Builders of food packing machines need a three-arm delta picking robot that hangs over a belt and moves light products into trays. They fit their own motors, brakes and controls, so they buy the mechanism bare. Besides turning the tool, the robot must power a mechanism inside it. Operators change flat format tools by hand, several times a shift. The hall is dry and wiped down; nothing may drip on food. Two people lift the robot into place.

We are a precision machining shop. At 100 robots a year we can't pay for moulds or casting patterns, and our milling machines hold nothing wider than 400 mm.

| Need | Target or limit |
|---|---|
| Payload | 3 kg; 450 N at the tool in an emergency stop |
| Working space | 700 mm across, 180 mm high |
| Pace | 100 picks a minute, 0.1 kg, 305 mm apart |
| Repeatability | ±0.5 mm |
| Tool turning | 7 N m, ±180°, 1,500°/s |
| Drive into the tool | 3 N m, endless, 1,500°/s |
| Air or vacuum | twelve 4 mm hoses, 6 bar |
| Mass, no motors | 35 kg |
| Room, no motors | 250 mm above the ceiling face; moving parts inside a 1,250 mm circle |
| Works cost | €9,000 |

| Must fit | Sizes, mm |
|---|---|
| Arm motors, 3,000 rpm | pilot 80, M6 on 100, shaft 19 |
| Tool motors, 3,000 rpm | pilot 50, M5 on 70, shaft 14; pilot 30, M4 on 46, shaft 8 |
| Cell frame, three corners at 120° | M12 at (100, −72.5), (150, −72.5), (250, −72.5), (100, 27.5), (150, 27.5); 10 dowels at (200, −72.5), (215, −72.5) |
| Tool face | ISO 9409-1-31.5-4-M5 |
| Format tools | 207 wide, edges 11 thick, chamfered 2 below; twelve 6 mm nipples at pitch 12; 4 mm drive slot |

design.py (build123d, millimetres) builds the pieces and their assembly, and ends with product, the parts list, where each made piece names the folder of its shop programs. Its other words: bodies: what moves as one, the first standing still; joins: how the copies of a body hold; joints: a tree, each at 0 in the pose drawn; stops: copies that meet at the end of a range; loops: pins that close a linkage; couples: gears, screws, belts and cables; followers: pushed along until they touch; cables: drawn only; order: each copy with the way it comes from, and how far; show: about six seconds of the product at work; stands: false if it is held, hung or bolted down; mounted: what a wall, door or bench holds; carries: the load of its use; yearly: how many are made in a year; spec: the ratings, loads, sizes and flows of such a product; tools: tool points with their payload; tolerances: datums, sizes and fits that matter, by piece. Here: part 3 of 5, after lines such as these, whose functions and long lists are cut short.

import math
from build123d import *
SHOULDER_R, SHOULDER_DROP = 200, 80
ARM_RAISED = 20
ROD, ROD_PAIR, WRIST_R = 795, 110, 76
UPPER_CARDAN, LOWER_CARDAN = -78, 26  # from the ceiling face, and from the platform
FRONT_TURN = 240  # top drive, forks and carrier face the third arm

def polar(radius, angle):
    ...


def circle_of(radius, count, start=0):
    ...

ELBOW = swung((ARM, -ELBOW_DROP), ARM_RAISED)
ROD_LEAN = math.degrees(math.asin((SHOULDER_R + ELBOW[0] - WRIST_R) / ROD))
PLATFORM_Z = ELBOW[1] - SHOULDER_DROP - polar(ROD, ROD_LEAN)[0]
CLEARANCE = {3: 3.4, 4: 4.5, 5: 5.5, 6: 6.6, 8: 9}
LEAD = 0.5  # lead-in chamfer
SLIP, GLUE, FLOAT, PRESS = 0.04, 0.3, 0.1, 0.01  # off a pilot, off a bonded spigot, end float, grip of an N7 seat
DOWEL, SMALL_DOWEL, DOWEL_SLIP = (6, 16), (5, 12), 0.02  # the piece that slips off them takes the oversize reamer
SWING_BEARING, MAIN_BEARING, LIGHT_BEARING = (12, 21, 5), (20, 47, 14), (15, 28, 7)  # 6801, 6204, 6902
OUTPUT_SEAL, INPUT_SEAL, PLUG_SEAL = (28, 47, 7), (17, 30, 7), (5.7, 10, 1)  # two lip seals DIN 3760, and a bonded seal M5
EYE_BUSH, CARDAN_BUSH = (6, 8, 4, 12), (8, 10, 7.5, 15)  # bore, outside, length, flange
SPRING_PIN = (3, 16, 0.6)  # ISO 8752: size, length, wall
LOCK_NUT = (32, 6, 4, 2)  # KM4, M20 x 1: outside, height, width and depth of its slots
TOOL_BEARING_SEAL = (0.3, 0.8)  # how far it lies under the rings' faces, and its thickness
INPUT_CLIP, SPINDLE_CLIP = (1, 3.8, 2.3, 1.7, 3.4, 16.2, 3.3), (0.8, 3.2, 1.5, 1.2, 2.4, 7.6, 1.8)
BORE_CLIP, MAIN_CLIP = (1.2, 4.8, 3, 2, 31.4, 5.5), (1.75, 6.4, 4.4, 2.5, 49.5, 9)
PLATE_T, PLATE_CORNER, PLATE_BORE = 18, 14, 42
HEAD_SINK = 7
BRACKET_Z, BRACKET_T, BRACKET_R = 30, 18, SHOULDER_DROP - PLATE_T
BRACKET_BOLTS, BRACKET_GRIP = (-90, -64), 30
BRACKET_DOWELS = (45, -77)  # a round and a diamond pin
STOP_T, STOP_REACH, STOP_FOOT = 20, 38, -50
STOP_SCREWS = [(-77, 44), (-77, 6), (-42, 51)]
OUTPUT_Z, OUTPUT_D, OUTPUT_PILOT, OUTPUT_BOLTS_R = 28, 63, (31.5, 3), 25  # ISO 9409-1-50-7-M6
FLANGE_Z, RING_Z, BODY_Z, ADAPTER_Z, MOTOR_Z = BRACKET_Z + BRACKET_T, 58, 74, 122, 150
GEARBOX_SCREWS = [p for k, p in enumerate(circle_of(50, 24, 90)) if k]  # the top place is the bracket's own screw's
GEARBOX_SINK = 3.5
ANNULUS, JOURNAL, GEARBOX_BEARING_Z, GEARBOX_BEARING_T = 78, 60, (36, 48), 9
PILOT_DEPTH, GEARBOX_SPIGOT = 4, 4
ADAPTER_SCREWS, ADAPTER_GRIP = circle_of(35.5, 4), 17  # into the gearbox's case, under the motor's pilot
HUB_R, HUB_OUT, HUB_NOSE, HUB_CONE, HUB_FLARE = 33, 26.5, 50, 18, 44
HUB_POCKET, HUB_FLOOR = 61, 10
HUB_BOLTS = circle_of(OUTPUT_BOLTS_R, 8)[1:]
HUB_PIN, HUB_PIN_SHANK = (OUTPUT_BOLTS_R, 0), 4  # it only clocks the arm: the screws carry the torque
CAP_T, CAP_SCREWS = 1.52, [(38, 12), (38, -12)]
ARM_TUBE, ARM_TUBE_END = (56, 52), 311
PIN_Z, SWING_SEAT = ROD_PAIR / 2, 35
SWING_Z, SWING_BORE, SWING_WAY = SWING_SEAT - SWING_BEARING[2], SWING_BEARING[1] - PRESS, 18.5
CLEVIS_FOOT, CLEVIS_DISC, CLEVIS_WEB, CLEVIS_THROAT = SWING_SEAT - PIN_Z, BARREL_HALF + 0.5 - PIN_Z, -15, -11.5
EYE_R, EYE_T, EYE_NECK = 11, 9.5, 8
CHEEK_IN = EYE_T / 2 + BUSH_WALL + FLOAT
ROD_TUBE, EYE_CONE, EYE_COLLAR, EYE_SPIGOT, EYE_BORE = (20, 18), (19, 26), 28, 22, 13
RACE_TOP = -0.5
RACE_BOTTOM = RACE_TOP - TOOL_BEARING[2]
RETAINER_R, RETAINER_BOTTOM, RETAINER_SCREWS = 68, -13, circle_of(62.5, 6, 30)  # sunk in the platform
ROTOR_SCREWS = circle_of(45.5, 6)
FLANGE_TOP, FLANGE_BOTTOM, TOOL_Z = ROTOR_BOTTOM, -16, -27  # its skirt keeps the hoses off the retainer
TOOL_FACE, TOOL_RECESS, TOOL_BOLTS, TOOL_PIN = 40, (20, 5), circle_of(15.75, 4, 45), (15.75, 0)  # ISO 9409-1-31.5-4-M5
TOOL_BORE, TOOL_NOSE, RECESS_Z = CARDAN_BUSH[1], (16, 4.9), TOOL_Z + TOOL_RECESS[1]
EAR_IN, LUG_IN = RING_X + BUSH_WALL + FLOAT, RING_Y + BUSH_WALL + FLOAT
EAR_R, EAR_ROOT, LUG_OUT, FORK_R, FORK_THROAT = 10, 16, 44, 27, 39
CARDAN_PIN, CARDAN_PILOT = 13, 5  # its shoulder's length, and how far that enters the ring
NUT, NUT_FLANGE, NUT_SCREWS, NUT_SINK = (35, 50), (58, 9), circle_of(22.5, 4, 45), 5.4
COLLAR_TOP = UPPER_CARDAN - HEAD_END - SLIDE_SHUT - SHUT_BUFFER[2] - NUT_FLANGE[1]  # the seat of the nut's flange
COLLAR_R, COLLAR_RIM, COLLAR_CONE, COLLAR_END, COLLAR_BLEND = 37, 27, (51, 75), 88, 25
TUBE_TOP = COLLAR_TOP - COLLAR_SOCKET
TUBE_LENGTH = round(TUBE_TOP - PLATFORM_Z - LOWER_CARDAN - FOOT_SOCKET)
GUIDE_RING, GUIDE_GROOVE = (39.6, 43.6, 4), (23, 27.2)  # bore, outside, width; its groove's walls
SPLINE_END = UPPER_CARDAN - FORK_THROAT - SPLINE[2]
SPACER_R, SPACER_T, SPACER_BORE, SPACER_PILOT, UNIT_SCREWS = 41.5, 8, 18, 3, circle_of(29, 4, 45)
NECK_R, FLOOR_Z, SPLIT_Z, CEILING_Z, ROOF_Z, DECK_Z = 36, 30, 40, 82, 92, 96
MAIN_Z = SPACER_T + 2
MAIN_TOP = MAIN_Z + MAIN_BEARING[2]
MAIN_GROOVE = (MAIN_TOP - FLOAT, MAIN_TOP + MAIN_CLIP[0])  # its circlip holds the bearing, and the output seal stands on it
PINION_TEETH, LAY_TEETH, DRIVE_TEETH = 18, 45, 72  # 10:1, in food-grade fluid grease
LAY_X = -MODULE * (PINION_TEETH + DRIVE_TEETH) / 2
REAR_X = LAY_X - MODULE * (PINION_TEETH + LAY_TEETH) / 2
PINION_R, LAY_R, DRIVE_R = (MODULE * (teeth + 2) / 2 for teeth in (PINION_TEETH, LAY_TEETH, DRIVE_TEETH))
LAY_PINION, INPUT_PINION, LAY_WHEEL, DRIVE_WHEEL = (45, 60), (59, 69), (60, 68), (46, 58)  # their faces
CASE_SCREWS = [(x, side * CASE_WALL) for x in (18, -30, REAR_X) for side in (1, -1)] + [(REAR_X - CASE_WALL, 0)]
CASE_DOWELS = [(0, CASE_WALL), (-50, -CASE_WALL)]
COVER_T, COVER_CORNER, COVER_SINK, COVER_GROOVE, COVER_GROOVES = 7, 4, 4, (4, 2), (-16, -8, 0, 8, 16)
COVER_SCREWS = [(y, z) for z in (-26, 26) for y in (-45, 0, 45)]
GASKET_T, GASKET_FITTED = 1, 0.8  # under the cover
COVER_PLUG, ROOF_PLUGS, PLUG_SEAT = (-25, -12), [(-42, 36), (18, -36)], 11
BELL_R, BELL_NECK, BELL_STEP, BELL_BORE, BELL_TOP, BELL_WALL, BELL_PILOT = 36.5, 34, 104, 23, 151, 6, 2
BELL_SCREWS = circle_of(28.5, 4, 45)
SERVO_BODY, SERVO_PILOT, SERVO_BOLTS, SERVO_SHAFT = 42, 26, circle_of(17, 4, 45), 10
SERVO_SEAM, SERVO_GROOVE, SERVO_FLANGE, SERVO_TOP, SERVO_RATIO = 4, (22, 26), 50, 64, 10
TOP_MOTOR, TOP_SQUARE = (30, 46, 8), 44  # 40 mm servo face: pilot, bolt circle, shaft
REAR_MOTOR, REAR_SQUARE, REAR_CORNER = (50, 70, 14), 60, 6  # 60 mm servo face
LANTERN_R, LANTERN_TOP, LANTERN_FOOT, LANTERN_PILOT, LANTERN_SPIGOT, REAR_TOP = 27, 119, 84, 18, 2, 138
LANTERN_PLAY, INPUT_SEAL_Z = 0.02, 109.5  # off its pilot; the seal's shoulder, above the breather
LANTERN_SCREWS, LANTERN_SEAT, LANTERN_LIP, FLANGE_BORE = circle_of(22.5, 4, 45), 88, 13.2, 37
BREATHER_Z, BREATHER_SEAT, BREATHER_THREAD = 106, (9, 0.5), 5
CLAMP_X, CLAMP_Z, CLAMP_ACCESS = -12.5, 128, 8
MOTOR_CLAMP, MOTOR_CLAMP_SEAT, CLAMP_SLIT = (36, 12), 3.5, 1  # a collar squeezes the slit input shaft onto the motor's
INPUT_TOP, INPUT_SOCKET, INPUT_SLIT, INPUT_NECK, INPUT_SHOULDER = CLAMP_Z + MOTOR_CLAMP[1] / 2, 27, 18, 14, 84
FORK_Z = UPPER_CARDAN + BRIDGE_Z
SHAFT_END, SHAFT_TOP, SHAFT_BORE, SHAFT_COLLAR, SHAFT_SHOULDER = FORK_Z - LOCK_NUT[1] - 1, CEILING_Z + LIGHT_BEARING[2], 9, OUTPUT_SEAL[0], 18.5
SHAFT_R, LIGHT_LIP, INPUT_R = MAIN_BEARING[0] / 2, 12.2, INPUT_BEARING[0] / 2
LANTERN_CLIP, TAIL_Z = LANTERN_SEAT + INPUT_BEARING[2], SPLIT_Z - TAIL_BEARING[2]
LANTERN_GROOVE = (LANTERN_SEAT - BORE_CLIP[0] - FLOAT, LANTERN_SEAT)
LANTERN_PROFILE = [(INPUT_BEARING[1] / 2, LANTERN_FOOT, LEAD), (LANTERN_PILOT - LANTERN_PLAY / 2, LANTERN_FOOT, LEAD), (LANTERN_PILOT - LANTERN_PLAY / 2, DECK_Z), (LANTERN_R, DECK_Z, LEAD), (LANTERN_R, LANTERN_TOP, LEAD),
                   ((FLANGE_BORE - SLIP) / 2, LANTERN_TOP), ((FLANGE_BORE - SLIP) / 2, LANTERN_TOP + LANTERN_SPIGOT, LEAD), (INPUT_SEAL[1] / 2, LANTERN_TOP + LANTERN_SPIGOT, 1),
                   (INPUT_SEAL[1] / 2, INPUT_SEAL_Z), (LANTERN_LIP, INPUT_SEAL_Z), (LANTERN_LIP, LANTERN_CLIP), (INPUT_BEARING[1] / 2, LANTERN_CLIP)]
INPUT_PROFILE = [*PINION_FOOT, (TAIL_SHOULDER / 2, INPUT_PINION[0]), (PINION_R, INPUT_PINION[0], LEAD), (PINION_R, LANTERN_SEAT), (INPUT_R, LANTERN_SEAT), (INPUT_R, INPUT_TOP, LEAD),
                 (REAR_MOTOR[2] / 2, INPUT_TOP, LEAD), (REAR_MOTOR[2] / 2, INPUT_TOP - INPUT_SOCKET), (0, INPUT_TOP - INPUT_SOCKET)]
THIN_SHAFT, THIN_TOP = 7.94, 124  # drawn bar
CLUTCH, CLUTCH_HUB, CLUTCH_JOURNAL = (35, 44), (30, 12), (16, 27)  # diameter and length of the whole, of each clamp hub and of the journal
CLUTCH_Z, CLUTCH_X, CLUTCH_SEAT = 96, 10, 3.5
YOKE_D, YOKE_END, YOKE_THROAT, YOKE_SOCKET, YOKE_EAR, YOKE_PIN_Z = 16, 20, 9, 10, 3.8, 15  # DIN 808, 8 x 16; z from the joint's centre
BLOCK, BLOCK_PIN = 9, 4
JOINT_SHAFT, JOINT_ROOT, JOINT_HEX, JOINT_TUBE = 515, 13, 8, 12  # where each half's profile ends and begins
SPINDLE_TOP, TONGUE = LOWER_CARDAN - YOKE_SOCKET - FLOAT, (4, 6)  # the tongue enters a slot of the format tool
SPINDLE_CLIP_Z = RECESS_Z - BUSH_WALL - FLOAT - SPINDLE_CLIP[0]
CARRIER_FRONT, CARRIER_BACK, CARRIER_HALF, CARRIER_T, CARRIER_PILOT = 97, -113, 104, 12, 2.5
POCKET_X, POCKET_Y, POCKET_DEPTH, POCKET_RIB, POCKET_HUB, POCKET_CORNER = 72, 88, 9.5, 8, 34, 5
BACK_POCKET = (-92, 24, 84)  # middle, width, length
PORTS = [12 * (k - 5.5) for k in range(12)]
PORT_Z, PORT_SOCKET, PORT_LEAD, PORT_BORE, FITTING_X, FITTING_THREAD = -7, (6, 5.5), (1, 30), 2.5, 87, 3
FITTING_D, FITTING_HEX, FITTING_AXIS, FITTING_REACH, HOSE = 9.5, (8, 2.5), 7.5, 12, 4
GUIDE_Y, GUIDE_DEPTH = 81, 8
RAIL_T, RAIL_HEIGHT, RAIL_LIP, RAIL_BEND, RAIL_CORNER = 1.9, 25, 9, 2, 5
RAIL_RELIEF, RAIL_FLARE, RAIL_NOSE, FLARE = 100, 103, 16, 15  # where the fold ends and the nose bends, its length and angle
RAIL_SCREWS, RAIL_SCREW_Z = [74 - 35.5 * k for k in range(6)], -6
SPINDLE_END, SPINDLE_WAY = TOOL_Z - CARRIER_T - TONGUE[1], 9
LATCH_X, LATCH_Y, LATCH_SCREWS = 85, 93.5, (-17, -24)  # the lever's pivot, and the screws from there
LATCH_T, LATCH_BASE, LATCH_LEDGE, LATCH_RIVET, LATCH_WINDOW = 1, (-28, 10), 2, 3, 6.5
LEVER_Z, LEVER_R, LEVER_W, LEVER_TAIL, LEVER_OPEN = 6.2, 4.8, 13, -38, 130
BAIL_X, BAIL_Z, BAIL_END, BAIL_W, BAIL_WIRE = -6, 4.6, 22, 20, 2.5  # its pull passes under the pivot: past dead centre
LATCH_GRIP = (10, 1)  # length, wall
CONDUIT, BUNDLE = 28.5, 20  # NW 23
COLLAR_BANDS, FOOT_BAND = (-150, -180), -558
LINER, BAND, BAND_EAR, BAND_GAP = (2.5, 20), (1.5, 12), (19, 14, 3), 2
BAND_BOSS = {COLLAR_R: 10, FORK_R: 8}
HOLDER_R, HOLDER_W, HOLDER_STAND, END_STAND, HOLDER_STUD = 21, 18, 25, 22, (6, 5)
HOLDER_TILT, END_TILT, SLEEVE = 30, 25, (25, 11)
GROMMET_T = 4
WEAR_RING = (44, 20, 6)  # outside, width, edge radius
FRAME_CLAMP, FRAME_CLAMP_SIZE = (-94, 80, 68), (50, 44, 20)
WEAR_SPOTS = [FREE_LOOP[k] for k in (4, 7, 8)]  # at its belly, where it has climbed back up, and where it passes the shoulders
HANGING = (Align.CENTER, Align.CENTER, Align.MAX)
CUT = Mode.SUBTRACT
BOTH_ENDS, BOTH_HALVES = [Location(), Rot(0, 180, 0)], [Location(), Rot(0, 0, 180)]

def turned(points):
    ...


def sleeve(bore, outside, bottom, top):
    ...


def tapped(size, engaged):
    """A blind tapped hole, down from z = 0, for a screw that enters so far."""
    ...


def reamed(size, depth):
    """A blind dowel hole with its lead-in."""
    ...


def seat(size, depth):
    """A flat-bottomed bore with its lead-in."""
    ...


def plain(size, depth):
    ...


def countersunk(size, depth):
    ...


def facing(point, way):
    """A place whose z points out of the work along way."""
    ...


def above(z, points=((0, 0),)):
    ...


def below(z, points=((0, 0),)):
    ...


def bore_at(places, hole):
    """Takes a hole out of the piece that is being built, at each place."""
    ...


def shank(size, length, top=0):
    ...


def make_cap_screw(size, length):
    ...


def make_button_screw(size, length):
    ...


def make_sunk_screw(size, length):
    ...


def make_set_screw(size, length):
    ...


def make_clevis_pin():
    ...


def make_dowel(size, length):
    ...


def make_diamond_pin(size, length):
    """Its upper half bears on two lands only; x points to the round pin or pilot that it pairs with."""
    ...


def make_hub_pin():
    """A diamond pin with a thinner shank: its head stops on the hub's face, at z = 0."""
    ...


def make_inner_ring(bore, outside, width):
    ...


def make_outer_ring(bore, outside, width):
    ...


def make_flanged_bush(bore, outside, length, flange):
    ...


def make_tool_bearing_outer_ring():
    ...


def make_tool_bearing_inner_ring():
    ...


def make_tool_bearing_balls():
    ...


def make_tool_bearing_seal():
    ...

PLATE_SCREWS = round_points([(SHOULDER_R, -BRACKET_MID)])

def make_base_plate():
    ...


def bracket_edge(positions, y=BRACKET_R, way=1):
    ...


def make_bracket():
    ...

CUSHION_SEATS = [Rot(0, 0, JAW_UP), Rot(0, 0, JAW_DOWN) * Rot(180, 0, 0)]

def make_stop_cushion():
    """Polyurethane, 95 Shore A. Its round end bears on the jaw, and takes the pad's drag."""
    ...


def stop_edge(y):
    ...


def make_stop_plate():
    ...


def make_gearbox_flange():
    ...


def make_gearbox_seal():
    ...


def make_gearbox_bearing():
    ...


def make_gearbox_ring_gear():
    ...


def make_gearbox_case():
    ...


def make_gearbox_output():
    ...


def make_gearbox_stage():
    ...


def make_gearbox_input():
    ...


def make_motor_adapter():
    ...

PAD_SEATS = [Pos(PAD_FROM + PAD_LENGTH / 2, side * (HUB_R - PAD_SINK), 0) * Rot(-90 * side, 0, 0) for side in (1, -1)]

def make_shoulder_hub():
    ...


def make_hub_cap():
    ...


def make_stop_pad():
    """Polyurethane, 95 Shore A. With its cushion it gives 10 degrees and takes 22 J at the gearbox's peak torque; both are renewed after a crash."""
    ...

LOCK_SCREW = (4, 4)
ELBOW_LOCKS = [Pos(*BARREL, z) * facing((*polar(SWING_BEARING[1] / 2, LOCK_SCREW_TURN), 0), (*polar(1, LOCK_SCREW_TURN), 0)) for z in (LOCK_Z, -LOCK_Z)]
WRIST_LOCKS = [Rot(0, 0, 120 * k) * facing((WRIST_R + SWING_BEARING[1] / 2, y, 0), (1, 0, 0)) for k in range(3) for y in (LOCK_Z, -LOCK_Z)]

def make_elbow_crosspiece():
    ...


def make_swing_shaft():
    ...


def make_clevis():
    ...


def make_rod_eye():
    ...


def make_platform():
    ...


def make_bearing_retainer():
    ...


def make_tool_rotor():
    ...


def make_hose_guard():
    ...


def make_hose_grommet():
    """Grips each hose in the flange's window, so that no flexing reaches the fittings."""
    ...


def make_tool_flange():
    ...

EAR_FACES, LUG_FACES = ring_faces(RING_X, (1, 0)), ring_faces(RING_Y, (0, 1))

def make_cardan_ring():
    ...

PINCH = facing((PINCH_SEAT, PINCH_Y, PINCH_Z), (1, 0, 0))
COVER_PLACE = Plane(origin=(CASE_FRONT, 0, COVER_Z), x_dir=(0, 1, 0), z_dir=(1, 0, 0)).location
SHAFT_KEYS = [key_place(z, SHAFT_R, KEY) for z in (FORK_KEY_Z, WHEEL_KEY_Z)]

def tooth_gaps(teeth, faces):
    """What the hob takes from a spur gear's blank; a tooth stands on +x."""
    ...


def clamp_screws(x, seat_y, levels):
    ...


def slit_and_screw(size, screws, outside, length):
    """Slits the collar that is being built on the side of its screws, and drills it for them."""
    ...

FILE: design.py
CLUTCH_CLAMPS = clamp_screws(CLUTCH_X, CLUTCH_SEAT, [CLUTCH_HUB[1] / 2, CLUTCH[1] - CLUTCH_HUB[1] / 2])
MOTOR_CLAMPS = clamp_screws(CLAMP_X, MOTOR_CLAMP_SEAT, [MOTOR_CLAMP[1] / 2])


# The safety clutch is bought; its balls and disc spring lie in the drum
def clutch_clamp(bore):
    outside, length = CLUTCH_HUB
    with BuildPart() as clamp:
        add(sleeve(bore, outside, 0, length))
        slit_and_screw(4, CLUTCH_CLAMPS[:1], outside, length)
    return clamp.part


def free_jaw(z):
    """A cross slit, which lets the clamp of the piece that is being built close."""
    with Locations((0, 0, z)):
        Box(CLUTCH[0], CLUTCH[0], CLAMP_SLIT, align=(Align.MIN, Align.CENTER, Align.CENTER), mode=CUT)


def make_clutch_hub():
    with BuildPart() as hub:
        add(clutch_clamp(THIN_SHAFT))
        add(sleeve(THIN_SHAFT + FLOAT, CLUTCH_JOURNAL[0], CLUTCH_HUB[1], CLUTCH_JOURNAL[1]))
        free_jaw(CLUTCH_HUB[1] - CLAMP_SLIT / 2)
    return hub.part


def make_clutch_drum():
    (journal, floor), bottom, top = CLUTCH_JOURNAL, CLUTCH_HUB[1] + LEAD, CLUTCH[1] - CLUTCH_HUB[1]
    with BuildPart() as drum:
        add(turned([(journal / 2, bottom), (CLUTCH[0] / 2, bottom, LEAD), (CLUTCH[0] / 2, top, LEAD), (SERVO_SHAFT / 2, top), (SERVO_SHAFT / 2, floor), (journal / 2, floor)]))
        with Locations((0, 0, top)):
            add(clutch_clamp(SERVO_SHAFT))
        free_jaw(top + CLAMP_SLIT / 2)
    return drum.part


def make_motor_clamp():
    outside, length = MOTOR_CLAMP
    with BuildPart() as collar:
        add(turned([(INPUT_R, 0, LEAD), (outside / 2, 0, LEAD), (outside / 2, length, LEAD), (INPUT_R, length)]))
        slit_and_screw(4, MOTOR_CLAMPS, outside, length)
    return collar.part

# The small planetary gearbox is bought; z runs from its output face
def make_small_gearbox_case():
    radius, (low, high) = SERVO_BODY / 2, SERVO_GROOVE
    with BuildPart() as case:
        add(turned([(8.53, -2), (SERVO_PILOT / 2 - SLIP / 2, -2, LEAD), (SERVO_PILOT / 2 - SLIP / 2, 0), (radius, 0, LEAD), (radius, low), (radius - 2, low + 1), (radius - 2, high - 1), (radius, high),
                    (radius, SERVO_FLANGE), (7.03, SERVO_FLANGE), (7.03, 38), (15, 38), (15, 14), (8.53, 14)]))
        add(sleeve(SERVO_BODY - 1, SERVO_BODY + 1, SERVO_SEAM, SERVO_SEAM + 1), mode=CUT)
        bore_at(below(0, SERVO_BOLTS), plain(4, 8))
    return case.part


def make_small_gearbox_flange():
    with BuildPart() as flange:
        with BuildSketch(Plane.XY.offset(SERVO_FLANGE)) as square:
            Rectangle(TOP_SQUARE, TOP_SQUARE)
            chamfer(square.vertices(), 2.5)
            Circle(11, mode=CUT)
        extrude(amount=SERVO_TOP - SERVO_FLANGE)
        bore_at(above(SERVO_TOP), plain(TOP_MOTOR[0], 3))
        bore_at(above(SERVO_TOP, circle_of(TOP_MOTOR[1] / 2, 4, 45)), plain(4, 9))
    return flange.part


def make_small_gearbox_output():
    end, shoulder = THIN_TOP + 2 - BELL_TOP, CLUTCH_Z + CLUTCH[1] - BELL_TOP
    return turned([(0, end), (SERVO_SHAFT / 2, end, LEAD), (SERVO_SHAFT / 2, shoulder), (8.5, shoulder), (8.5, 14 + FLOAT), (14, 14 + FLOAT), (14, 34), (3.5, 34), (3.5, 22), (0, 22)])


def make_small_gearbox_input():
    face, bore = SERVO_TOP - 4, TOP_MOTOR[2] / 2
    return turned([(0, 22 + FLOAT), (3, 22 + FLOAT), (3, 35), (9, 35), (9, 38 - FLOAT), (7, 38 - FLOAT), (7, SERVO_FLANGE + FLOAT), (10, SERVO_FLANGE + FLOAT), (10, face), (bore, face), (bore, 38), (0, 38)])


BREATHER = facing((0, LANTERN_R - BREATHER_SEAT[1], BREATHER_Z), (0, 1, 0))


def make_lantern():
    with BuildPart() as lantern:
        add(turned(LANTERN_PROFILE))
        add(sleeve(0, BORE_CLIP[4], *LANTERN_GROOVE), mode=CUT)
        bore_at(above(LANTERN_TOP, LANTERN_SCREWS), plain(CLEARANCE[4], LANTERN_TOP - DECK_Z))
        bore_at([BREATHER], sleeve(0, BREATHER_SEAT[0], 0, LANTERN_R))
        bore_at([BREATHER], plain(5, LANTERN_R - LANTERN_LIP + 1))
    return lantern.part


def make_breather():
    """Screws in along y; its head leans up."""
    with BuildPart() as breather:
        with BuildSketch(Plane.ZX):
            RegularPolygon(3.5, 6, major_radius=False)
        extrude(amount=6)
        with Locations(facing((0, 0, 0), (0, 1, 0))):
            add(turned([*shank(5, BREATHER_THREAD), (0, 0)]))
        with Locations(facing((0, 3.5, 0), (0, 1, 1))):
            add(turned([(0, 0), (2.5, 0), (2.5, 8), (3.5, 8), (3.5, 12, 1), (0, 12)]))
    return breather.part


def make_rear_flange():
    with BuildPart() as flange:
        with BuildSketch(Plane.XY.offset(LANTERN_TOP)):
            RectangleRounded(REAR_SQUARE, REAR_SQUARE, REAR_CORNER)
        extrude(amount=REAR_TOP - LANTERN_TOP)
        bore_at(above(REAR_TOP), seat(REAR_MOTOR[0], PILOT_DEPTH - 0.5))
        bore_at(below(LANTERN_TOP), seat(FLANGE_BORE, REAR_TOP - LANTERN_TOP))
        bore_at(above(REAR_TOP, circle_of(REAR_MOTOR[1] / 2, 4, 45)), tapped(5, 10))
        bore_at(below(LANTERN_TOP, LANTERN_SCREWS), tapped(4, 8))
        bore_at([facing((CLAMP_X, REAR_SQUARE / 2, CLAMP_Z), (0, 1, 0))], plain(CLAMP_ACCESS, REAR_SQUARE / 2))
    return flange.part


INPUT_GROOVE = (LANTERN_CLIP, LANTERN_CLIP + INPUT_CLIP[0] + FLOAT)


def make_input_shaft():
    with BuildPart() as shaft:
        add(turned(INPUT_PROFILE))
        add(sleeve(INPUT_NECK, 3 * PINION_R, INPUT_PINION[1], INPUT_SHOULDER), mode=CUT)  # run-out for the hob
        add(sleeve(INPUT_CLIP[5], 3 * PINION_R, *INPUT_GROOVE), mode=CUT)
        add(tooth_gaps(PINION_TEETH, INPUT_PINION), mode=CUT)
        with Locations((0, 0, INPUT_TOP)):
            Box(3 * INPUT_R, CLAMP_SLIT, INPUT_SLIT, align=HANGING, mode=CUT)
    return shaft.part


# ================================================================ tool drive
THIN_END, THIN_PIN, SPINDLE_PIN = UPPER_CARDAN + YOKE_SOCKET + FLOAT, UPPER_CARDAN + YOKE_PIN_Z, LOWER_CARDAN - YOKE_PIN_Z
SPINDLE_GROOVE = (SPINDLE_CLIP_Z, SPINDLE_CLIP_Z + SPINDLE_CLIP[0] + FLOAT)


def thin_profile(bottom, top):
    return [(0, bottom), (THIN_SHAFT / 2, bottom, LEAD), (THIN_SHAFT / 2, top, LEAD), (0, top)]


def pinned_shaft(bottom, top, pin):
    with BuildPart() as shaft:
        add(turned(thin_profile(bottom, top)))
        with Locations((0, 0, pin)):
            Cylinder(SPRING_PIN[0] / 2, YOKE_D, rotation=(0, 90, 0), mode=CUT)
    return shaft.part


def make_tool_drive_shaft():
    return pinned_shaft(THIN_END, THIN_TOP, THIN_PIN)


def make_tool_spindle():
    with BuildPart() as spindle:
        add(pinned_shaft(SPINDLE_END, SPINDLE_TOP, SPINDLE_PIN))
        add(sleeve(SPINDLE_CLIP[5], YOKE_D, *SPINDLE_GROOVE), mode=CUT)
        with Locations(*[half * Pos(0, TONGUE[0] / 2, SPINDLE_END) for half in BOTH_HALVES]):
            Box(YOKE_D, YOKE_D, TONGUE[1] + 1, align=(Align.CENTER, Align.MIN, Align.MIN), mode=CUT)
    return spindle.part


# The telescopic joint shaft is bought as two halves, which enter the spline from its two ends; their joints lie in the centres of the cardan rings
def yoke(end):
    with BuildPart() as fork:
        with BuildSketch(Plane.YZ):
            Circle(YOKE_EAR)
            Rectangle(2 * YOKE_EAR, YOKE_THROAT, align=(Align.CENTER, Align.MIN))
            Circle((BLOCK_PIN + SLIP) / 2, mode=CUT)
        extrude(amount=YOKE_D, both=True)
        Cylinder(YOKE_D / 2, 2 * YOKE_END, mode=Mode.INTERSECT)
        Box(BLOCK + 2 * FLOAT, YOKE_D, 2 * YOKE_THROAT, mode=CUT)
        add(sleeve(0, YOKE_D, YOKE_THROAT, end))
    return fork.part


def make_joint_hub():
    with BuildPart() as hub:
        add(yoke(YOKE_END))
        bore_at(above(YOKE_END), seat(CARDAN_BUSH[0], YOKE_END - YOKE_SOCKET))
        with Locations((0, 0, YOKE_PIN_Z)):
            Cylinder(SPRING_PIN[0] / 2, 2 * YOKE_D, rotation=(90, 0, 0), mode=CUT)
    return hub.part


def make_joint_cross():
    with BuildPart() as cross:
        Box(BLOCK, BLOCK, BLOCK)
        for turn in ((90, 0, 0), (0, 90, 0)):
            Cylinder(BLOCK_PIN / 2, YOKE_D - 0.5, rotation=turn)
    return cross.part


def make_joint_bar():
    with BuildPart() as bar:
        add(yoke(JOINT_ROOT))
        with BuildSketch(Plane.XY.offset(JOINT_ROOT)):
            RegularPolygon(JOINT_HEX / 2, 6, major_radius=False)
        extrude(amount=JOINT_SHAFT - JOINT_ROOT)
        chamfer(bar.edges().group_by(Axis.Z)[-1], 1)
    return bar.part


def make_joint_tube():
    with BuildPart() as tube:
        add(yoke(JOINT_ROOT))
        with BuildSketch(Plane.XY.offset(JOINT_ROOT)):
            Circle(JOINT_TUBE / 2)
            RegularPolygon((JOINT_HEX + 2 * SLIP) / 2, 6, major_radius=False, mode=CUT)
        extrude(amount=JOINT_SHAFT - JOINT_ROOT)
        chamfer(tube.edges().filter_by(GeomType.CIRCLE).sort_by(Axis.Z)[-1], LEAD)
    return tube.part


# ================================================================ tool carrier
def carrier_front(ys):
    return [facing((CARRIER_FRONT, y, PORT_Z), (1, 0, 0)) for y in ys]


RAIL_THREADS = [facing((x, side * CARRIER_HALF, RAIL_SCREW_Z), (0, side, 0)) for side in (1, -1) for x in RAIL_SCREWS]
LATCH_THREADS = [(LATCH_X + x, side * LATCH_Y) for side in (1, -1) for x in LATCH_SCREWS]
FITTINGS = [(FITTING_X, y) for y in PORTS]


def port():
    """A socket for a nipple's O-ring, with its lead-in."""
    (size, depth), (long, angle) = PORT_SOCKET, PORT_LEAD
    return turned([(0, -depth), (size / 2, -depth), (size / 2, -long), (size / 2 + long * math.tan(math.radians(angle)), 0), (0, 0)])


def make_carrier_plate():
    diagonal = math.degrees(math.atan2(POCKET_Y, POCKET_X))
    with BuildPart() as plate:
        with Locations((CARRIER_BACK, 0, 0)):
            Box(CARRIER_FRONT - CARRIER_BACK, 2 * CARRIER_HALF, CARRIER_T, align=(Align.MIN, Align.CENTER, Align.MAX))
        with BuildSketch() as pockets:
            Rectangle(2 * POCKET_X, 2 * POCKET_Y)
            for turn in (0, diagonal, 90, -diagonal):
                Rectangle(4 * POCKET_Y, POCKET_RIB, rotation=turn, mode=CUT)
            Circle(POCKET_HUB, mode=CUT)
            fillet(pockets.vertices(), POCKET_CORNER)
            with Locations(*[(BACK_POCKET[0], side * (POCKET_Y - BACK_POCKET[2] / 2)) for side in (1, -1)]):
                RectangleRounded(*BACK_POCKET[1:], POCKET_CORNER)
        extrude(amount=POCKET_DEPTH, dir=(0, 0, -1), mode=CUT)
        add(turned([(0, 0), ((TOOL_RECESS[0] - SLIP) / 2, 0), ((TOOL_RECESS[0] - SLIP) / 2, CARRIER_PILOT, LEAD), (0, CARRIER_PILOT)]))
        bore_at(above(CARRIER_PILOT), plain(SPINDLE_WAY, CARRIER_PILOT + CARRIER_T))
        bore_at(below(-CARRIER_T, TOOL_BOLTS), countersunk(5, CARRIER_T))
        bore_at(above(0, [TOOL_PIN]), reamed(SMALL_DOWEL[0], SMALL_DOWEL[1] / 2))
        bore_at(above(0, FITTINGS), tapped(5, FITTING_THREAD + 1))
        bore_at(carrier_front(PORTS), port())
        bore_at(carrier_front(PORTS), plain(PORT_BORE, CARRIER_FRONT - FITTING_X))
        bore_at(carrier_front((GUIDE_Y, -GUIDE_Y)), reamed(DOWEL[0] + DOWEL_SLIP, GUIDE_DEPTH))
        bore_at(RAIL_THREADS, tapped(4, 6.5))
        bore_at(above(0, LATCH_THREADS), tapped(3, 7))
    return plate.part


def flared_strip(plane):
    """A rail's web or lip, seen on edge: x runs along it, and its nose bends toward +y."""
    centre = Vector(RAIL_FLARE, RAIL_T + RAIL_BEND)
    inner, outer = (centre + Vector(polar(radius, FLARE - 90)) for radius in (RAIL_BEND, RAIL_BEND + RAIL_T))
    nose = Vector(polar(RAIL_NOSE, FLARE))
    with BuildSketch(plane) as strip:
        with BuildLine():
            Polyline((RAIL_FLARE, RAIL_T), (CARRIER_BACK, RAIL_T), (CARRIER_BACK, 0), (RAIL_FLARE, 0))
            TangentArc((RAIL_FLARE, 0), outer, tangent=(1, 0))
            Polyline(outer, outer + nose, inner + nose, inner)
            TangentArc((RAIL_FLARE, RAIL_T), inner, tangent=(1, 0))
        make_face()
    return strip.sketch


def make_right_rail():
    """Lies on the carrier's side at y = 0; a format tool slides in on its lip, and the flared nose leads it."""
    fold = RAIL_BEND + RAIL_T
    with BuildPart() as rail:
        extrude(flared_strip(Plane.XY), amount=RAIL_HEIGHT - fold, dir=(0, 0, -1))
        fillet(rail.edges().group_by(Axis.Z)[-1].sort_by(Axis.X)[-1], RAIL_CORNER)
        with BuildSketch(Plane.YZ.offset(CARRIER_BACK)):
            with Locations((-RAIL_BEND, fold - RAIL_HEIGHT)):
                Circle(fold)
                Circle(RAIL_BEND, mode=CUT)
                Rectangle(fold, fold, align=(Align.MIN, Align.MAX), mode=Mode.INTERSECT)
        extrude(amount=RAIL_RELIEF - CARRIER_BACK, dir=(1, 0, 0))
        extrude(flared_strip(Plane(origin=(0, -RAIL_BEND, RAIL_T - RAIL_HEIGHT), x_dir=(1, 0, 0), z_dir=(0, 1, 0))), amount=RAIL_LIP - fold, dir=(0, -1, 0))
        bore_at([facing((x, RAIL_T, RAIL_SCREW_Z), (0, 1, 0)) for x in RAIL_SCREWS], plain(CLEARANCE[4], RAIL_T))
    return rail.part


def make_left_rail():
    with BuildPart() as rail:
        add(mirror(make_right_rail(), Plane.XZ, mode=Mode.PRIVATE))
    return rail.part


def make_air_fitting():
    across, high = FITTING_HEX
    with BuildPart() as fitting:
        with BuildSketch():
            RegularPolygon(across / 2, 6, major_radius=False)
        extrude(amount=high)
        add(turned([*shank(5, FITTING_THREAD), (0, 0)]))
        add(turned([(0, high), (FITTING_D / 2, high), (FITTING_D / 2, FITTING_AXIS + FITTING_D / 2, 1.5), (0, FITTING_AXIS + FITTING_D / 2)]))
        with Locations(facing((0, 0, FITTING_AXIS), (-1, 0, 0))):
            add(sleeve(0, FITTING_D - 1, 0, FITTING_REACH))
            add(sleeve(0, HOSE + 2 * FLOAT, 0, FITTING_REACH), mode=CUT)
        add(make_release_ring(), mode=CUT)
        bore_at(above(FITTING_AXIS), plain(PORT_BORE, FITTING_AXIS + FITTING_THREAD))
    return fitting.part


def make_release_ring():
    bore, rim = (HOSE + 2 * FLOAT) / 2, (FITTING_D - 1) / 2
    with BuildPart() as ring:
        with Locations(facing((0, 0, FITTING_AXIS), (-1, 0, 0))):
            add(turned([(bore, FITTING_REACH - 4), (bore + 1, FITTING_REACH - 4), (bore + 1, FITTING_REACH - 3), (bore + 0.5, FITTING_REACH - 3), (bore + 0.5, FITTING_REACH),
                        (rim, FITTING_REACH), (rim, FITTING_REACH + 2), (bore, FITTING_REACH + 2)]))
    return ring.part


LEVER_PIVOT, BAIL_PIVOT, LEVER_TOP = Pos(0, 0, LEVER_Z) * Rot(90, 0, 0), Pos(BAIL_X, 0, BAIL_Z) * Rot(90, 0, 0), LEVER_Z + LEVER_R


def make_latch_base():
    (tail, nose), wide, ear = LATCH_BASE, LEVER_W - 2 * LATCH_T - 3 * FLOAT, LEVER_R - LATCH_T - 3 * FLOAT
    with BuildPart() as base:
        with BuildSketch(Plane.XZ):
            with Locations((0, LEVER_Z)):
                Circle(ear)
                Rectangle(2 * ear, LEVER_Z, align=(Align.CENTER, Align.MAX))
        extrude(amount=wide / 2, both=True)
        Box(3 * ear, wide - 2 * LATCH_T, 2 * LEVER_TOP, mode=CUT)
        with Locations((tail, 0, 0)):
            Box(nose - tail, wide, LATCH_T, align=(Align.MIN, Align.CENTER, Align.MIN))
        with Locations((nose, 0, 0)):  # the bail lies on this ledge
            Box(LATCH_LEDGE, BAIL_W - BAIL_WIRE, BAIL_Z - BAIL_WIRE / 2, align=(Align.MAX, Align.CENTER, Align.MIN))
        with Locations(LEVER_PIVOT):
            Cylinder(LATCH_RIVET / 2, LEVER_W + 1)
        bore_at(above(LATCH_T, [(x, 0) for x in LATCH_SCREWS]), plain(CLEARANCE[3], LATCH_T))
    return base.part


def make_latch_lever():
    grip = LEVER_TAIL + LATCH_GRIP[0]
    with BuildPart() as lever:
        with BuildSketch(Plane.XZ):  # its flanges rest on the carrier when it is shut
            with BuildLine():
                Polyline((0, LEVER_TOP), (grip, LEVER_TOP), (grip, LEVER_TOP - 2 * LATCH_T), (BAIL_X - LEVER_R, 0), (BAIL_X, 0), (0, LEVER_Z - LEVER_R))
                ThreePointArc((0, LEVER_Z - LEVER_R), (LEVER_R, LEVER_Z), (0, LEVER_TOP))
            make_face()
        extrude(amount=LEVER_W / 2, both=True)
        Box(-4 * LEVER_TAIL, LEVER_W - 2 * LATCH_T, 3 * LEVER_TOP, mode=CUT)
        with Locations((0, 0, LEVER_TOP)):
            Box(-LEVER_TAIL, LEVER_W, LATCH_T, align=(Align.MAX, Align.CENTER, Align.MAX))
        with BuildSketch(Plane.XY.offset(LEVER_TOP)):  # a driver reaches the base's screws
            SlotCenterPoint((sum(LATCH_SCREWS) / 2, 0), (LATCH_SCREWS[0], 0), LATCH_WINDOW)
        extrude(amount=-LATCH_T, mode=CUT)
        for pivot, pin in ((LEVER_PIVOT, LATCH_RIVET), (BAIL_PIVOT, BAIL_WIRE)):
            with Locations(pivot):
                Cylinder((pin + FLOAT) / 2, 2 * LEVER_W, mode=CUT)
    return lever.part


def make_latch_bail():
    y, back, end = (BAIL_W - BAIL_WIRE) / 2, BAIL_X - BAIL_WIRE, BAIL_END - BAIL_WIRE / 2
    with BuildPart() as bail:
        with BuildLine():
            path = FilletPolyline((back, -y, BAIL_Z), (end, -y, BAIL_Z), (end, y, BAIL_Z), (back, y, BAIL_Z), radius=1.3 * BAIL_WIRE)
        with BuildSketch(Plane.YZ.offset(back)):
            with Locations((-y, BAIL_Z)):
                Circle(BAIL_WIRE / 2)
        sweep(path=path)
        with Locations(*[facing((BAIL_X, side * y, BAIL_Z), (0, side, 0)) for side in (1, -1)]):  # its ends turn in, through the lever's flanges
            add(plain(BAIL_WIRE - FLOAT, y - LEVER_W / 2 + LATCH_T))
    return bail.part


def make_latch_grip():
    length, wall = LATCH_GRIP
    with BuildPart() as grip:
        with Locations((LEVER_TAIL - wall, 0, LEVER_TOP - LATCH_T / 2)):
            Box(length + wall, LEVER_W + 2 * wall, LATCH_T + 2 * wall, align=(Align.MIN, Align.CENTER, Align.CENTER))
        fillet(grip.edges(), wall)
        add(make_latch_lever(), mode=CUT)
    return grip.part


# ================================================================ dress pack
def band_screw_y(radius):
    return radius + BAND_EAR[0] - BAND_EAR[1] / 2


def make_band_cap(radius):
    """Half of a pipe clamp: one ear is drilled, the other tapped."""
    reach, high, thick = BAND_EAR
    liner, band, edge, y = radius + LINER[0], radius + LINER[0] + BAND[0], BAND[1] / 2, band_screw_y(radius)
    with BuildPart() as half:
        add(turned([(liner, -edge), (band, -edge), (band, -2), (band + 1, -1), (band + 1, 1), (band, 2), (band, edge), (liner, edge)]))
        with BuildSketch(Plane.YZ.offset(BAND_GAP)):
            RectangleRounded(2 * (radius + reach), high, 4)
        extrude(amount=thick)
        Cylinder(liner, LINER[1], mode=CUT)
        split(bisect_by=Plane.YZ.offset(BAND_GAP))
        bore_at([facing((BAND_GAP + thick, y, 0), (1, 0, 0))], plain(CLEARANCE[5], thick))
        bore_at([facing((BAND_GAP + thick, -y, 0), (1, 0, 0))], plain(5, thick))
    return half.part


def make_band_half(radius):
    """The other half, whose boss takes a conduit holder."""
    with BuildPart() as half:
        add(make_band_cap(radius))
        with Locations(facing((radius + BAND_BOSS[radius], 0, 0), (1, 0, 0))):
            add(plain(BAND[1] - 1, BAND_BOSS[radius]))
            add(plain(HOLDER_STUD[0], BAND_BOSS[radius]), mode=CUT)
        Cylinder(radius + LINER[0], LINER[1], mode=CUT)
    return half.part


def make_band_liner(radius):
    liner, band, lip, edge = radius + LINER[0], radius + LINER[0] + BAND[0], LINER[1] / 2, BAND_EAR[1] / 2
    with BuildPart() as rubber:
        add(turned([(radius, -lip), (band, -lip, LEAD), (band, -edge), (liner, -edge), (liner, edge), (band, edge), (band, lip, LEAD), (radius, lip)]))
        split(bisect_by=Plane.YZ.offset(BAND_GAP))
    return rubber.part


def make_conduit_holder(stand):
    """The conduit runs along z, locked by its ribs; the stud points to -x."""
    bore, half = CONDUIT / 2 + 0.25, HOLDER_W / 2
    with BuildPart() as holder:
        add(turned([(bore, -half), (HOLDER_R + 1, -half), (HOLDER_R + 1, 3 - half), (HOLDER_R, 3 - half), (HOLDER_R, half - 3), (HOLDER_R + 1, half - 3), (HOLDER_R + 1, half), (bore, half)]))
        with BuildSketch():
            with Locations((0, HOLDER_R + 1), (0, -HOLDER_R - 1)):  # hinge and catch
                RectangleRounded(12, 10, 3)
            with Locations((-stand, 0)):
                Rectangle(stand - bore - 1, HOLDER_W, align=(Align.MIN, Align.CENTER))
        extrude(amount=half - 1, both=True)
        with Locations(facing((-stand, 0, 0), (1, 0, 0))):
            add(turned([*shank(*HOLDER_STUD), (0, 0)]))
    return holder.part


def make_wear_ring():
    """Its waist locks in the conduit's ribs, and its flared ends let the conduit bend."""
    (outside, width, edge), bore = WEAR_RING, CONDUIT / 2
    return turned([(bore, 0), (bore + 1, -width / 2), (outside / 2, -width / 2, -edge), (outside / 2, width / 2, -edge), (bore + 1, width / 2)])


def relief_sleeve(face):
    return turned([(BUNDLE / 2 + 0.5, face - SLEEVE[1]), (SLEEVE[0] / 2, face - SLEEVE[1]), (SLEEVE[0] / 2, face - 2), (HOLDER_R - 3, face - 2), (HOLDER_R - 3, face), (BUNDLE / 2 + 0.5, face)])


def make_end_holder():
    with BuildPart() as holder:
        add(make_conduit_holder(END_STAND))
        add(relief_sleeve(-HOLDER_W / 2))
    return holder.part


def make_frame_clamp():
    """Hangs from the cell's frame by its two studs; the conduit runs along z."""
    wide, high, thick = FRAME_CLAMP_SIZE
    with BuildPart() as clamp:
        with BuildSketch() as face:
            Polygon((-wide / 2, -6), (-8, -high / 2), (8, -high / 2), (wide / 2, -6), (wide / 2 - 4, high / 2), (4 - wide / 2, high / 2), align=None)
            fillet(face.vertices(), 4)
            with Locations((wide / 2 - 2, -8), (2 - wide / 2, -8)):
                Circle(5.5)
            Circle(CONDUIT / 2 + 0.25, mode=CUT)
        extrude(amount=thick / 2, both=True)
        add(relief_sleeve(-thick / 2))
        with Locations(*[facing((x, high / 2, 0), (0, 1, 0)) for x in (9, -9)]):
            add(turned([(0, 0), (2.5, 0), (2.5, 8, LEAD), (0, 8)]))
    return clamp.part


def make_hose_clip():
    with BuildPart() as clip:
        add(sleeve(SLEEVE[0], SLEEVE[0] + 1.6, -4, 4))
        with Locations(facing((SLEEVE[0] / 2 + 3.5, 0, 0), (0, 1, 0))):
            add(turned([(0, -10), (3.2, -10, LEAD), (3.2, 10, LEAD), (0, 10)]))
    return clip.part


# ================================================================ places
CEILING = Pos(0, 0, RAIL_HEIGHT + polar(RAIL_NOSE, FLARE)[1] + RAIL_BEND - polar(RAIL_BEND, FLARE)[0] - TOOL_Z - PLATFORM_Z)
FRONT = CEILING * Rot(0, 0, FRONT_TURN)
SHOULDERS = [CEILING * Rot(0, 0, 120 * k) * Pos(SHOULDER_R, 0, -SHOULDER_DROP) * Rot(90, 0, 0) for k in range(3)]
BRACKETS = [shoulder * Pos(0, 0, BRACKET_Z) for shoulder in SHOULDERS]
ADAPTERS = [shoulder * Pos(0, 0, ADAPTER_Z) for shoulder in SHOULDERS]
ARMS = [shoulder * Rot(0, 0, ARM_RAISED) for shoulder in SHOULDERS]
CROSSPIECES = [arm * Pos(ARM_TUBE_END, 0, 0) for arm in ARMS]
ELBOWS = [shoulder * Pos(*ELBOW) * Rot(0, 0, -90 - ROD_LEAN) for shoulder in SHOULDERS]  # x runs down the rods
WRISTS = [elbow * Pos(ROD, 0, 0) for elbow in ELBOWS]
PLATFORM = CEILING * Pos(0, 0, PLATFORM_Z)
TOOL = FRONT * Pos(0, 0, PLATFORM_Z)
CARRIER = TOOL * Pos(0, 0, TOOL_Z)
UPPER_CROSS, LOWER_CROSS = FRONT * Pos(0, 0, UPPER_CARDAN), TOOL * Pos(0, 0, LOWER_CARDAN)
HEAD = UPPER_CROSS * Rot(0, 180, 0)
COLLAR = FRONT * Pos(0, 0, COLLAR_TOP)
REAR, LAY = FRONT * Pos(REAR_X, 0, 0), FRONT * Pos(LAY_X, 0, 0)
SERVO = FRONT * Pos(0, 0, BELL_TOP)
COVER = FRONT * COVER_PLACE * Pos(0, 0, GASKET_FITTED)
PLUG_SEATS = [COVER * Pos(*COVER_PLUG, COVER_T - COVER_GROOVE[1])] + [FRONT * place for place in above(ROOF_Z, ROOF_PLUGS)]
CASE_PINS = [FRONT * Plane(origin=(*p, SPLIT_Z - SMALL_DOWEL[1] / 2), x_dir=Vector(CASE_DOWELS[0]) - Vector(CASE_DOWELS[1]), z_dir=(0, 0, 1)).location for p in CASE_DOWELS]


def each(frames, places):
    return [frame * place for frame in frames for place in places]


def inward(places, depth):
    return each(places, above(-depth))


SWING_ENDS = each(ELBOWS + WRISTS, BOTH_ENDS)
CLEVISES = each(SWING_ENDS, above(PIN_Z))
RODS = each(ELBOWS, [Pos(0, 0, side * PIN_Z) * Rot(0, 90, 0) for side in (1, -1)])
EYES = each(RODS, [Location(), Pos(0, 0, ROD) * Rot(0, 180, 0)])
EARS = each([UPPER_CROSS, LOWER_CROSS], [facing((0, 0, 0), (side, 0, 0)) for side in (1, -1)])
LUGS = each([UPPER_CROSS, LOWER_CROSS], [facing((0, 0, 0), (0, side, 0)) for side in (1, -1)])
COLLAR_HALVES = [FRONT * Pos(0, 0, z) * half for z, half in zip(COLLAR_BANDS, reversed(BOTH_HALVES))]
COLLAR_CAPS = each(COLLAR_HALVES, BOTH_HALVES[1:])
FOOT_HALVES = each([FRONT * Pos(0, 0, FOOT_BAND)], BOTH_HALVES)
BACK_HOLDER, FRONT_HOLDER = each(COLLAR_HALVES, [Pos(COLLAR_R + BAND_BOSS[COLLAR_R] + HOLDER_STAND, 0, 0) * Rot(HOLDER_TILT, 0, 0)])
END_HOLDER = FOOT_HALVES[0] * Pos(FORK_R + BAND_BOSS[FORK_R] + END_STAND, 0, 0) * Rot(END_TILT, 0, 0)
TOP_CLAMP = FRONT * Plane(origin=FRAME_CLAMP, x_dir=(0, -1, 0), z_dir=(-1, 0, 0)).location
LATCHES = each([CARRIER], above(0, [(LATCH_X, LATCH_Y), (LATCH_X, -LATCH_Y)]))
COUPLED, CLAMPED = FRONT * Pos(0, 0, CLUTCH_Z) * Rot(0, 0, 90), REAR * Pos(0, 0, INPUT_TOP - MOTOR_CLAMP[1])
SMALL_BEARINGS = [REAR * Pos(0, 0, TAIL_Z), LAY * Pos(0, 0, TAIL_Z), LAY * Pos(0, 0, CEILING_Z)]

PLACES = {
    "Base plate": [CEILING],
    "Bracket": BRACKETS,
    "Bracket dowel": each(BRACKETS, inward(bracket_edge(BRACKET_DOWELS[:1]), DOWEL[1] / 2)),
    "Bracket diamond pin": each(BRACKETS, inward(bracket_edge(BRACKET_DOWELS[1:]), DOWEL[1] / 2)),
    "Bracket bolt": each(BRACKETS, bracket_edge(BRACKET_BOLTS, BRACKET_R - BRACKET_GRIP, -1)),
    "Bracket screw": each([CEILING], above(-HEAD_SINK, PLATE_SCREWS)),
    "Stop plate": inward(SHOULDERS, STOP_T / 2),
    "Stop cushion": each(SHOULDERS, CUSHION_SEATS),
    "Stop screw": each(BRACKETS, below(-BRACKET_GRIP, STOP_SCREWS)),
    "Gusset bolt": each(inward(SHOULDERS, STOP_T / 2), stop_edge(BRACKET_R - BRACKET_GRIP)),
    **{f"Gearbox {part}": SHOULDERS for part in ("flange", "seal", "ring gear", "case", "first stage", "input")},
    "Gearbox output": ARMS,
    "Gearbox bearing": each(SHOULDERS, [Pos(0, 0, z) for z in GEARBOX_BEARING_Z]),
    "Gearbox screw": each(SHOULDERS, above(RING_Z - GEARBOX_SINK, GEARBOX_SCREWS)),
    "Motor adapter": ADAPTERS,
    "Adapter screw": each(ADAPTERS, above(ADAPTER_GRIP, ADAPTER_SCREWS)),
    "Shoulder hub": ARMS,
    "Hub dowel": each(ARMS, above(OUTPUT_Z, [HUB_PIN])),
    "Hub screw": each(ARMS, below(OUTPUT_Z - HUB_FLOOR, HUB_BOLTS)),
    "Hub cap": inward(ARMS, HUB_OUT + CAP_T),
    "Cap screw": each(ARMS, below(-HUB_OUT - CAP_T, CAP_SCREWS)),
    "Stop pad": each(ARMS, PAD_SEATS),
    "Upper arm tube": each(ARMS, [Pos(HUB_NOSE, 0, 0) * Rot(0, 90, 0)]),
    "Elbow crosspiece": CROSSPIECES,

    "Swing shaft": ELBOWS + WRISTS,
    **{f"Swing bearing {ring} ring": each(SWING_ENDS, above(SWING_Z)) for ring in ("outer", "inner")},
    "Bearing lock screw": inward(each(CROSSPIECES, ELBOW_LOCKS) + each([PLATFORM], WRIST_LOCKS), -LOCK_SCREW[1]),
    "Clevis": CLEVISES,
    "Clevis screw, thread lock": each(CLEVISES, above(CLEVIS_THROAT)),
    "Clevis pin, thread lock": each(CLEVISES, [facing((0, CHEEK_IN, 0), (0, -1, 0))]),
    "Rod tube": each(RODS, above(EYE_COLLAR)),
    "Rod eye": EYES,
    "Eye bush": each(EYES, [facing((0, side * EYE_T / 2, 0), (0, side, 0)) for side in (1, -1)]),
    "Platform": [PLATFORM],
    **{f"Tool bearing {part}": each([PLATFORM], above(RACE_BOTTOM)) for part in ("outer ring", "balls", "inner ring")},
    "Tool bearing seal": [PLATFORM * Pos(0, 0, z) for z in (RACE_BOTTOM + TOOL_BEARING_SEAL[0], RACE_TOP - sum(TOOL_BEARING_SEAL))],
    "Bearing retainer": [PLATFORM],
    "Retainer screw": each([PLATFORM], below(RETAINER_BOTTOM, RETAINER_SCREWS)),
    "Tool rotor": [TOOL],
    "Hose guard": [TOOL],
    "Tool flange": [TOOL],
    "Hose grommet": each([TOOL], above(FLANGE_TOP - GROMMET_T)),
    "Rotor screw": each([TOOL], below(FLANGE_BOTTOM, ROTOR_SCREWS)),
    "Cardan ring": [UPPER_CROSS, LOWER_CROSS],
    "Cardan bush": each(EARS, below(EAR_IN)) + each(LUGS, below(LUG_IN)),
    "Cardan pin, thread lock": inward(each([UPPER_CROSS, LOWER_CROSS], EAR_FACES + LUG_FACES), CARDAN_PILOT),
    "Ear cap": inward(each([LOWER_CROSS], EAR_FACES), CARDAN_PILOT - CARDAN_PIN),
    "Drive fork": [UPPER_CROSS],
    "Fork nut, thread lock": each([FRONT], above(FORK_Z - LOCK_NUT[1])),
    "Head fork": [HEAD],
    "Pinch bolt": [HEAD * PINCH],
    "Spline shaft": each([FRONT], above(SPLINE_END)),
    "Spline nut": [COLLAR],
    "Guide disc": each([FRONT], above(SPLINE_END)),
    "Guide ring": each([FRONT], above(SPLINE_END + sum(GUIDE_GROOVE) / 2)),
    "Steady bush": each([FRONT], above(SPLINE_END)),
    "Collar": [COLLAR],
    "Collar screw": each([COLLAR], above(NUT_FLANGE[1] - NUT_SINK, NUT_SCREWS)),
    "Head buffer": each([COLLAR], above(NUT_FLANGE[1])),
    "Buffer ring": each([FRONT], below(TUBE_TOP)),
    "Telescope tube": each([FRONT], above(TUBE_TOP - TUBE_LENGTH)),
    "Foot fork": [LOWER_CROSS],
    **{piece: [FRONT] for piece in ("Spacer", "Housing floor", "Housing", "Bell", "Drive shaft", "Drive wheel", "Tool drive shaft")},
    "Unit screw": each([FRONT], below(HEAD_SINK - PLATE_T, UNIT_SCREWS)),
    "Housing screw": each([FRONT], below(FLOOR_Z, CASE_SCREWS)),
    "Housing dowel": CASE_PINS[:1],
    "Housing diamond pin": CASE_PINS[1:],
    "Cover gasket": inward([COVER], GASKET_T),
    "Housing cover": [COVER],
    "Cover screw": each([COVER], above(COVER_T - COVER_SINK, COVER_SCREWS)),
    "Inspection plug": inward(PLUG_SEATS, -PLUG_SEAL[2]),
    "Plug seal": PLUG_SEATS,
    "Main circlip": each([FRONT], above(MAIN_TOP)),
    "Output seal": each([FRONT], above(MAIN_GROOVE[1])),
    "Input seal": each([REAR], below(INPUT_SEAL_Z + INPUT_SEAL[2])),
    "Bell screw": each([FRONT], below(CEILING_Z, BELL_SCREWS)),
    **{f"Main bearing {ring} ring": each([FRONT], above(MAIN_Z)) for ring in ("outer", "inner")},
    **{f"Light bearing {ring} ring": each([FRONT], above(CEILING_Z)) for ring in ("outer", "inner")},
    **{f"Input bearing {ring} ring": each([REAR], above(LANTERN_SEAT)) for ring in ("outer", "inner")},
    **{f"Tail bearing {ring} ring": SMALL_BEARINGS for ring in ("outer", "inner")},
    "Shaft key": each([FRONT], SHAFT_KEYS),
    "Lay shaft": [LAY * Rot(0, 0, 180 / PINION_TEETH)],
    "Lay wheel": [LAY],
    **{piece: [COUPLED] for piece in ("Clutch hub", "Clutch drum")},
    "Clutch screw": each([COUPLED], CLUTCH_CLAMPS),
    **{f"Small gearbox {part}": [SERVO] for part in ("case", "flange", "output", "input")},
    "Small gearbox screw": each([SERVO], below(-BELL_WALL, SERVO_BOLTS)),
    **{piece: [REAR] for piece in ("Lantern", "Rear motor flange", "Input shaft")},
    "Lantern screw": each([REAR], below(CEILING_Z, LANTERN_SCREWS)),
    "Bore circlip": each([REAR], above(LANTERN_SEAT - BORE_CLIP[0])),
    "Shaft circlip": each([REAR], above(LANTERN_CLIP)),
    "Motor clamp": [CLAMPED],
    "Motor clamp screw": each([CLAMPED], MOTOR_CLAMPS),
    "Breather": [REAR * Pos(BREATHER.position)],
    "Tool drive bush": [FRONT * below(SHAFT_END)[0], TOOL * above(TOOL_NOSE[1])[0], TOOL * below(RECESS_Z)[0]],
    "Upper joint hub": [UPPER_CROSS * Rot(0, 0, 90)],
    "Upper joint cross": [UPPER_CROSS],
    "Lower joint hub": [LOWER_CROSS * Rot(0, 180, 90)],
    "Lower joint cross": [LOWER_CROSS],
    "Joint shaft bar": [HEAD],
    "Joint shaft tube": [LOWER_CROSS],
    "Joint shaft pin": [FRONT * facing((0, 0, THIN_PIN), (1, 0, 0)), TOOL * facing((0, 0, SPINDLE_PIN), (1, 0, 0))],
    "Tool spindle": [TOOL],
    "Spindle circlip": each([TOOL], above(SPINDLE_CLIP_Z)),
    "Carrier plate": [CARRIER],
    "Carrier dowel": each([CARRIER], above(-SMALL_DOWEL[1] / 2, [TOOL_PIN])),
    "Carrier screw": each([CARRIER], below(-CARRIER_T, TOOL_BOLTS)),
    "Right rail": [CARRIER * Pos(0, CARRIER_HALF, 0)],
    "Left rail": [CARRIER * Pos(0, -CARRIER_HALF, 0)],
    "Rail screw": each([CARRIER], inward(RAIL_THREADS, -RAIL_T)),
    "Guide pin": each([CARRIER], inward(carrier_front([-GUIDE_Y]), GUIDE_DEPTH)),
    **{piece: each([CARRIER], above(0, FITTINGS)) for piece in ("Air fitting", "Release ring")},
    **{piece: LATCHES for piece in ("Latch base", "Latch lever", "Latch bail", "Latch grip")},
    "Latch screw": each([CARRIER], above(LATCH_T, LATCH_THREADS)),
    "Collar band half": COLLAR_HALVES,
    "Collar band cap": COLLAR_CAPS,
    "Collar band liner": COLLAR_HALVES + COLLAR_CAPS,
    "Foot band half": FOOT_HALVES[:1],
    "Foot band cap": FOOT_HALVES[1:],
    "Foot band liner": FOOT_HALVES,
    "Band screw": [half * facing((BAND_GAP + BAND_EAR[2], band_screw_y(radius), 0), (1, 0, 0)) for halves, radius in ((COLLAR_HALVES + COLLAR_CAPS, COLLAR_R), (FOOT_HALVES, FORK_R)) for half in halves],
    "Conduit holder": [BACK_HOLDER, FRONT_HOLDER],
    "End holder": [END_HOLDER],
    "Frame clamp": [TOP_CLAMP],
    "Wear ring": [FRONT * facing(*spot) for spot in WEAR_SPOTS],
    "Hose clip": [END_HOLDER * Pos(0, 0, -HOLDER_W / 2 - 6.5) * Rot(0, 0, 90), TOP_CLAMP * Pos(0, 0, -FRAME_CLAMP_SIZE[2] / 2 - 6.5) * Rot(0, 0, 90)],
}


def placed(name, piece):
    return [place * piece for place in PLACES[name]]


if __name__ == "__main__":
    assembly = Compound(children=[
        *placed("Base plate", make_base_plate()),  # Base plate
        *placed("Bracket", make_bracket()),  # Bracket
        *placed("Bracket dowel", make_dowel(*DOWEL)),  # Bracket dowel
        *placed("Bracket diamond pin", make_diamond_pin(*DOWEL)),  # Bracket diamond pin
        *placed("Bracket bolt", make_cap_screw(6, 40)),  # Bracket bolt
        *placed("Bracket screw", make_cap_screw(6, 20)),  # Bracket screw
        *placed("Stop plate", make_stop_plate()),  # Stop plate
        *placed("Stop cushion", make_stop_cushion()),  # Stop cushion
        *placed("Stop screw", make_cap_screw(6, 40)),  # Stop screw
        *placed("Gusset bolt", make_cap_screw(6, 40)),  # Gusset bolt
        *placed("Gearbox flange", make_gearbox_flange()),  # Gearbox flange
        *placed("Gearbox seal", make_gearbox_seal()),  # Gearbox seal
        *placed("Gearbox bearing", make_gearbox_bearing()),  # Gearbox bearing
        *placed("Gearbox ring gear", make_gearbox_ring_gear()),  # Gearbox ring gear
        *placed("Gearbox case", make_gearbox_case()),  # Gearbox case
        *placed("Gearbox output", make_gearbox_output()),  # Gearbox output
        *placed("Gearbox first stage", make_gearbox_stage()),  # Gearbox first stage
        *placed("Gearbox input", make_gearbox_input()),  # Gearbox input
        *placed("Gearbox screw", make_cap_screw(3, 12)),  # Gearbox screw
        *placed("Motor adapter", make_motor_adapter()),  # Motor adapter
        *placed("Adapter screw", make_cap_screw(4, 25)),  # Adapter screw
        *placed("Shoulder hub", make_shoulder_hub()),  # Shoulder hub
        *placed("Hub dowel", make_hub_pin()),  # Hub dowel
        *placed("Hub screw", make_cap_screw(6, 20)),  # Hub screw
        *placed("Hub cap", make_hub_cap()),  # Hub cap
        *placed("Cap screw", make_button_screw(3, 8)),  # Cap screw
        *placed("Stop pad", make_stop_pad()),  # Stop pad
        *placed("Upper arm tube", sleeve(ARM_TUBE[1], ARM_TUBE[0], 0, ARM_TUBE_END - HUB_NOSE)),  # Upper arm tube
        *placed("Elbow crosspiece", make_elbow_crosspiece()),  # Elbow crosspiece
        *placed("Swing shaft", make_swing_shaft()),  # Swing shaft
        *placed("Swing bearing outer ring", make_outer_ring(*SWING_BEARING)),  # Swing bearing outer ring
        *placed("Swing bearing inner ring", make_inner_ring(*SWING_BEARING)),  # Swing bearing inner ring
        *placed("Bearing lock screw", make_set_screw(*LOCK_SCREW)),  # Bearing lock screw
        *placed("Clevis", make_clevis()),  # Clevis
        *placed("Clevis screw, thread lock", make_sunk_screw(5, 16)),  # Clevis screw, thread lock
        *placed("Clevis pin, thread lock", make_clevis_pin()),  # Clevis pin, thread lock
        *placed("Rod tube", sleeve(ROD_TUBE[1], ROD_TUBE[0], 0, ROD - 2 * EYE_COLLAR)),  # Rod tube
        *placed("Rod eye", make_rod_eye()),  # Rod eye
        *placed("Eye bush", make_flanged_bush(*EYE_BUSH)),  # Eye bush
        *placed("Platform", make_platform()),  # Platform
        *placed("Tool bearing outer ring", make_tool_bearing_outer_ring()),  # Tool bearing outer ring
        *placed("Tool bearing balls", make_tool_bearing_balls()),  # Tool bearing balls
        *placed("Tool bearing inner ring", make_tool_bearing_inner_ring()),  # Tool bearing inner ring
        *placed("Tool bearing seal", make_tool_bearing_seal()),  # Tool bearing seal
        *placed("Bearing retainer", make_bearing_retainer()),  # Bearing retainer
        *placed("Retainer screw", make_sunk_screw(4, 12)),  # Retainer screw
        *placed("Tool rotor", make_tool_rotor()),  # Tool rotor
        *placed("Hose guard", make_hose_guard()),  # Hose guard
        *placed("Tool flange", make_tool_flange()),  # Tool flange
        *placed("Hose grommet", make_hose_grommet()),  # Hose grommet
        *placed("Rotor screw", make_sunk_screw(4, 20)),  # Rotor screw
        *placed("Cardan ring", make_cardan_ring()),  # Cardan ring
        *placed("Cardan bush", make_flanged_bush(*CARDAN_BUSH)),  # Cardan bush
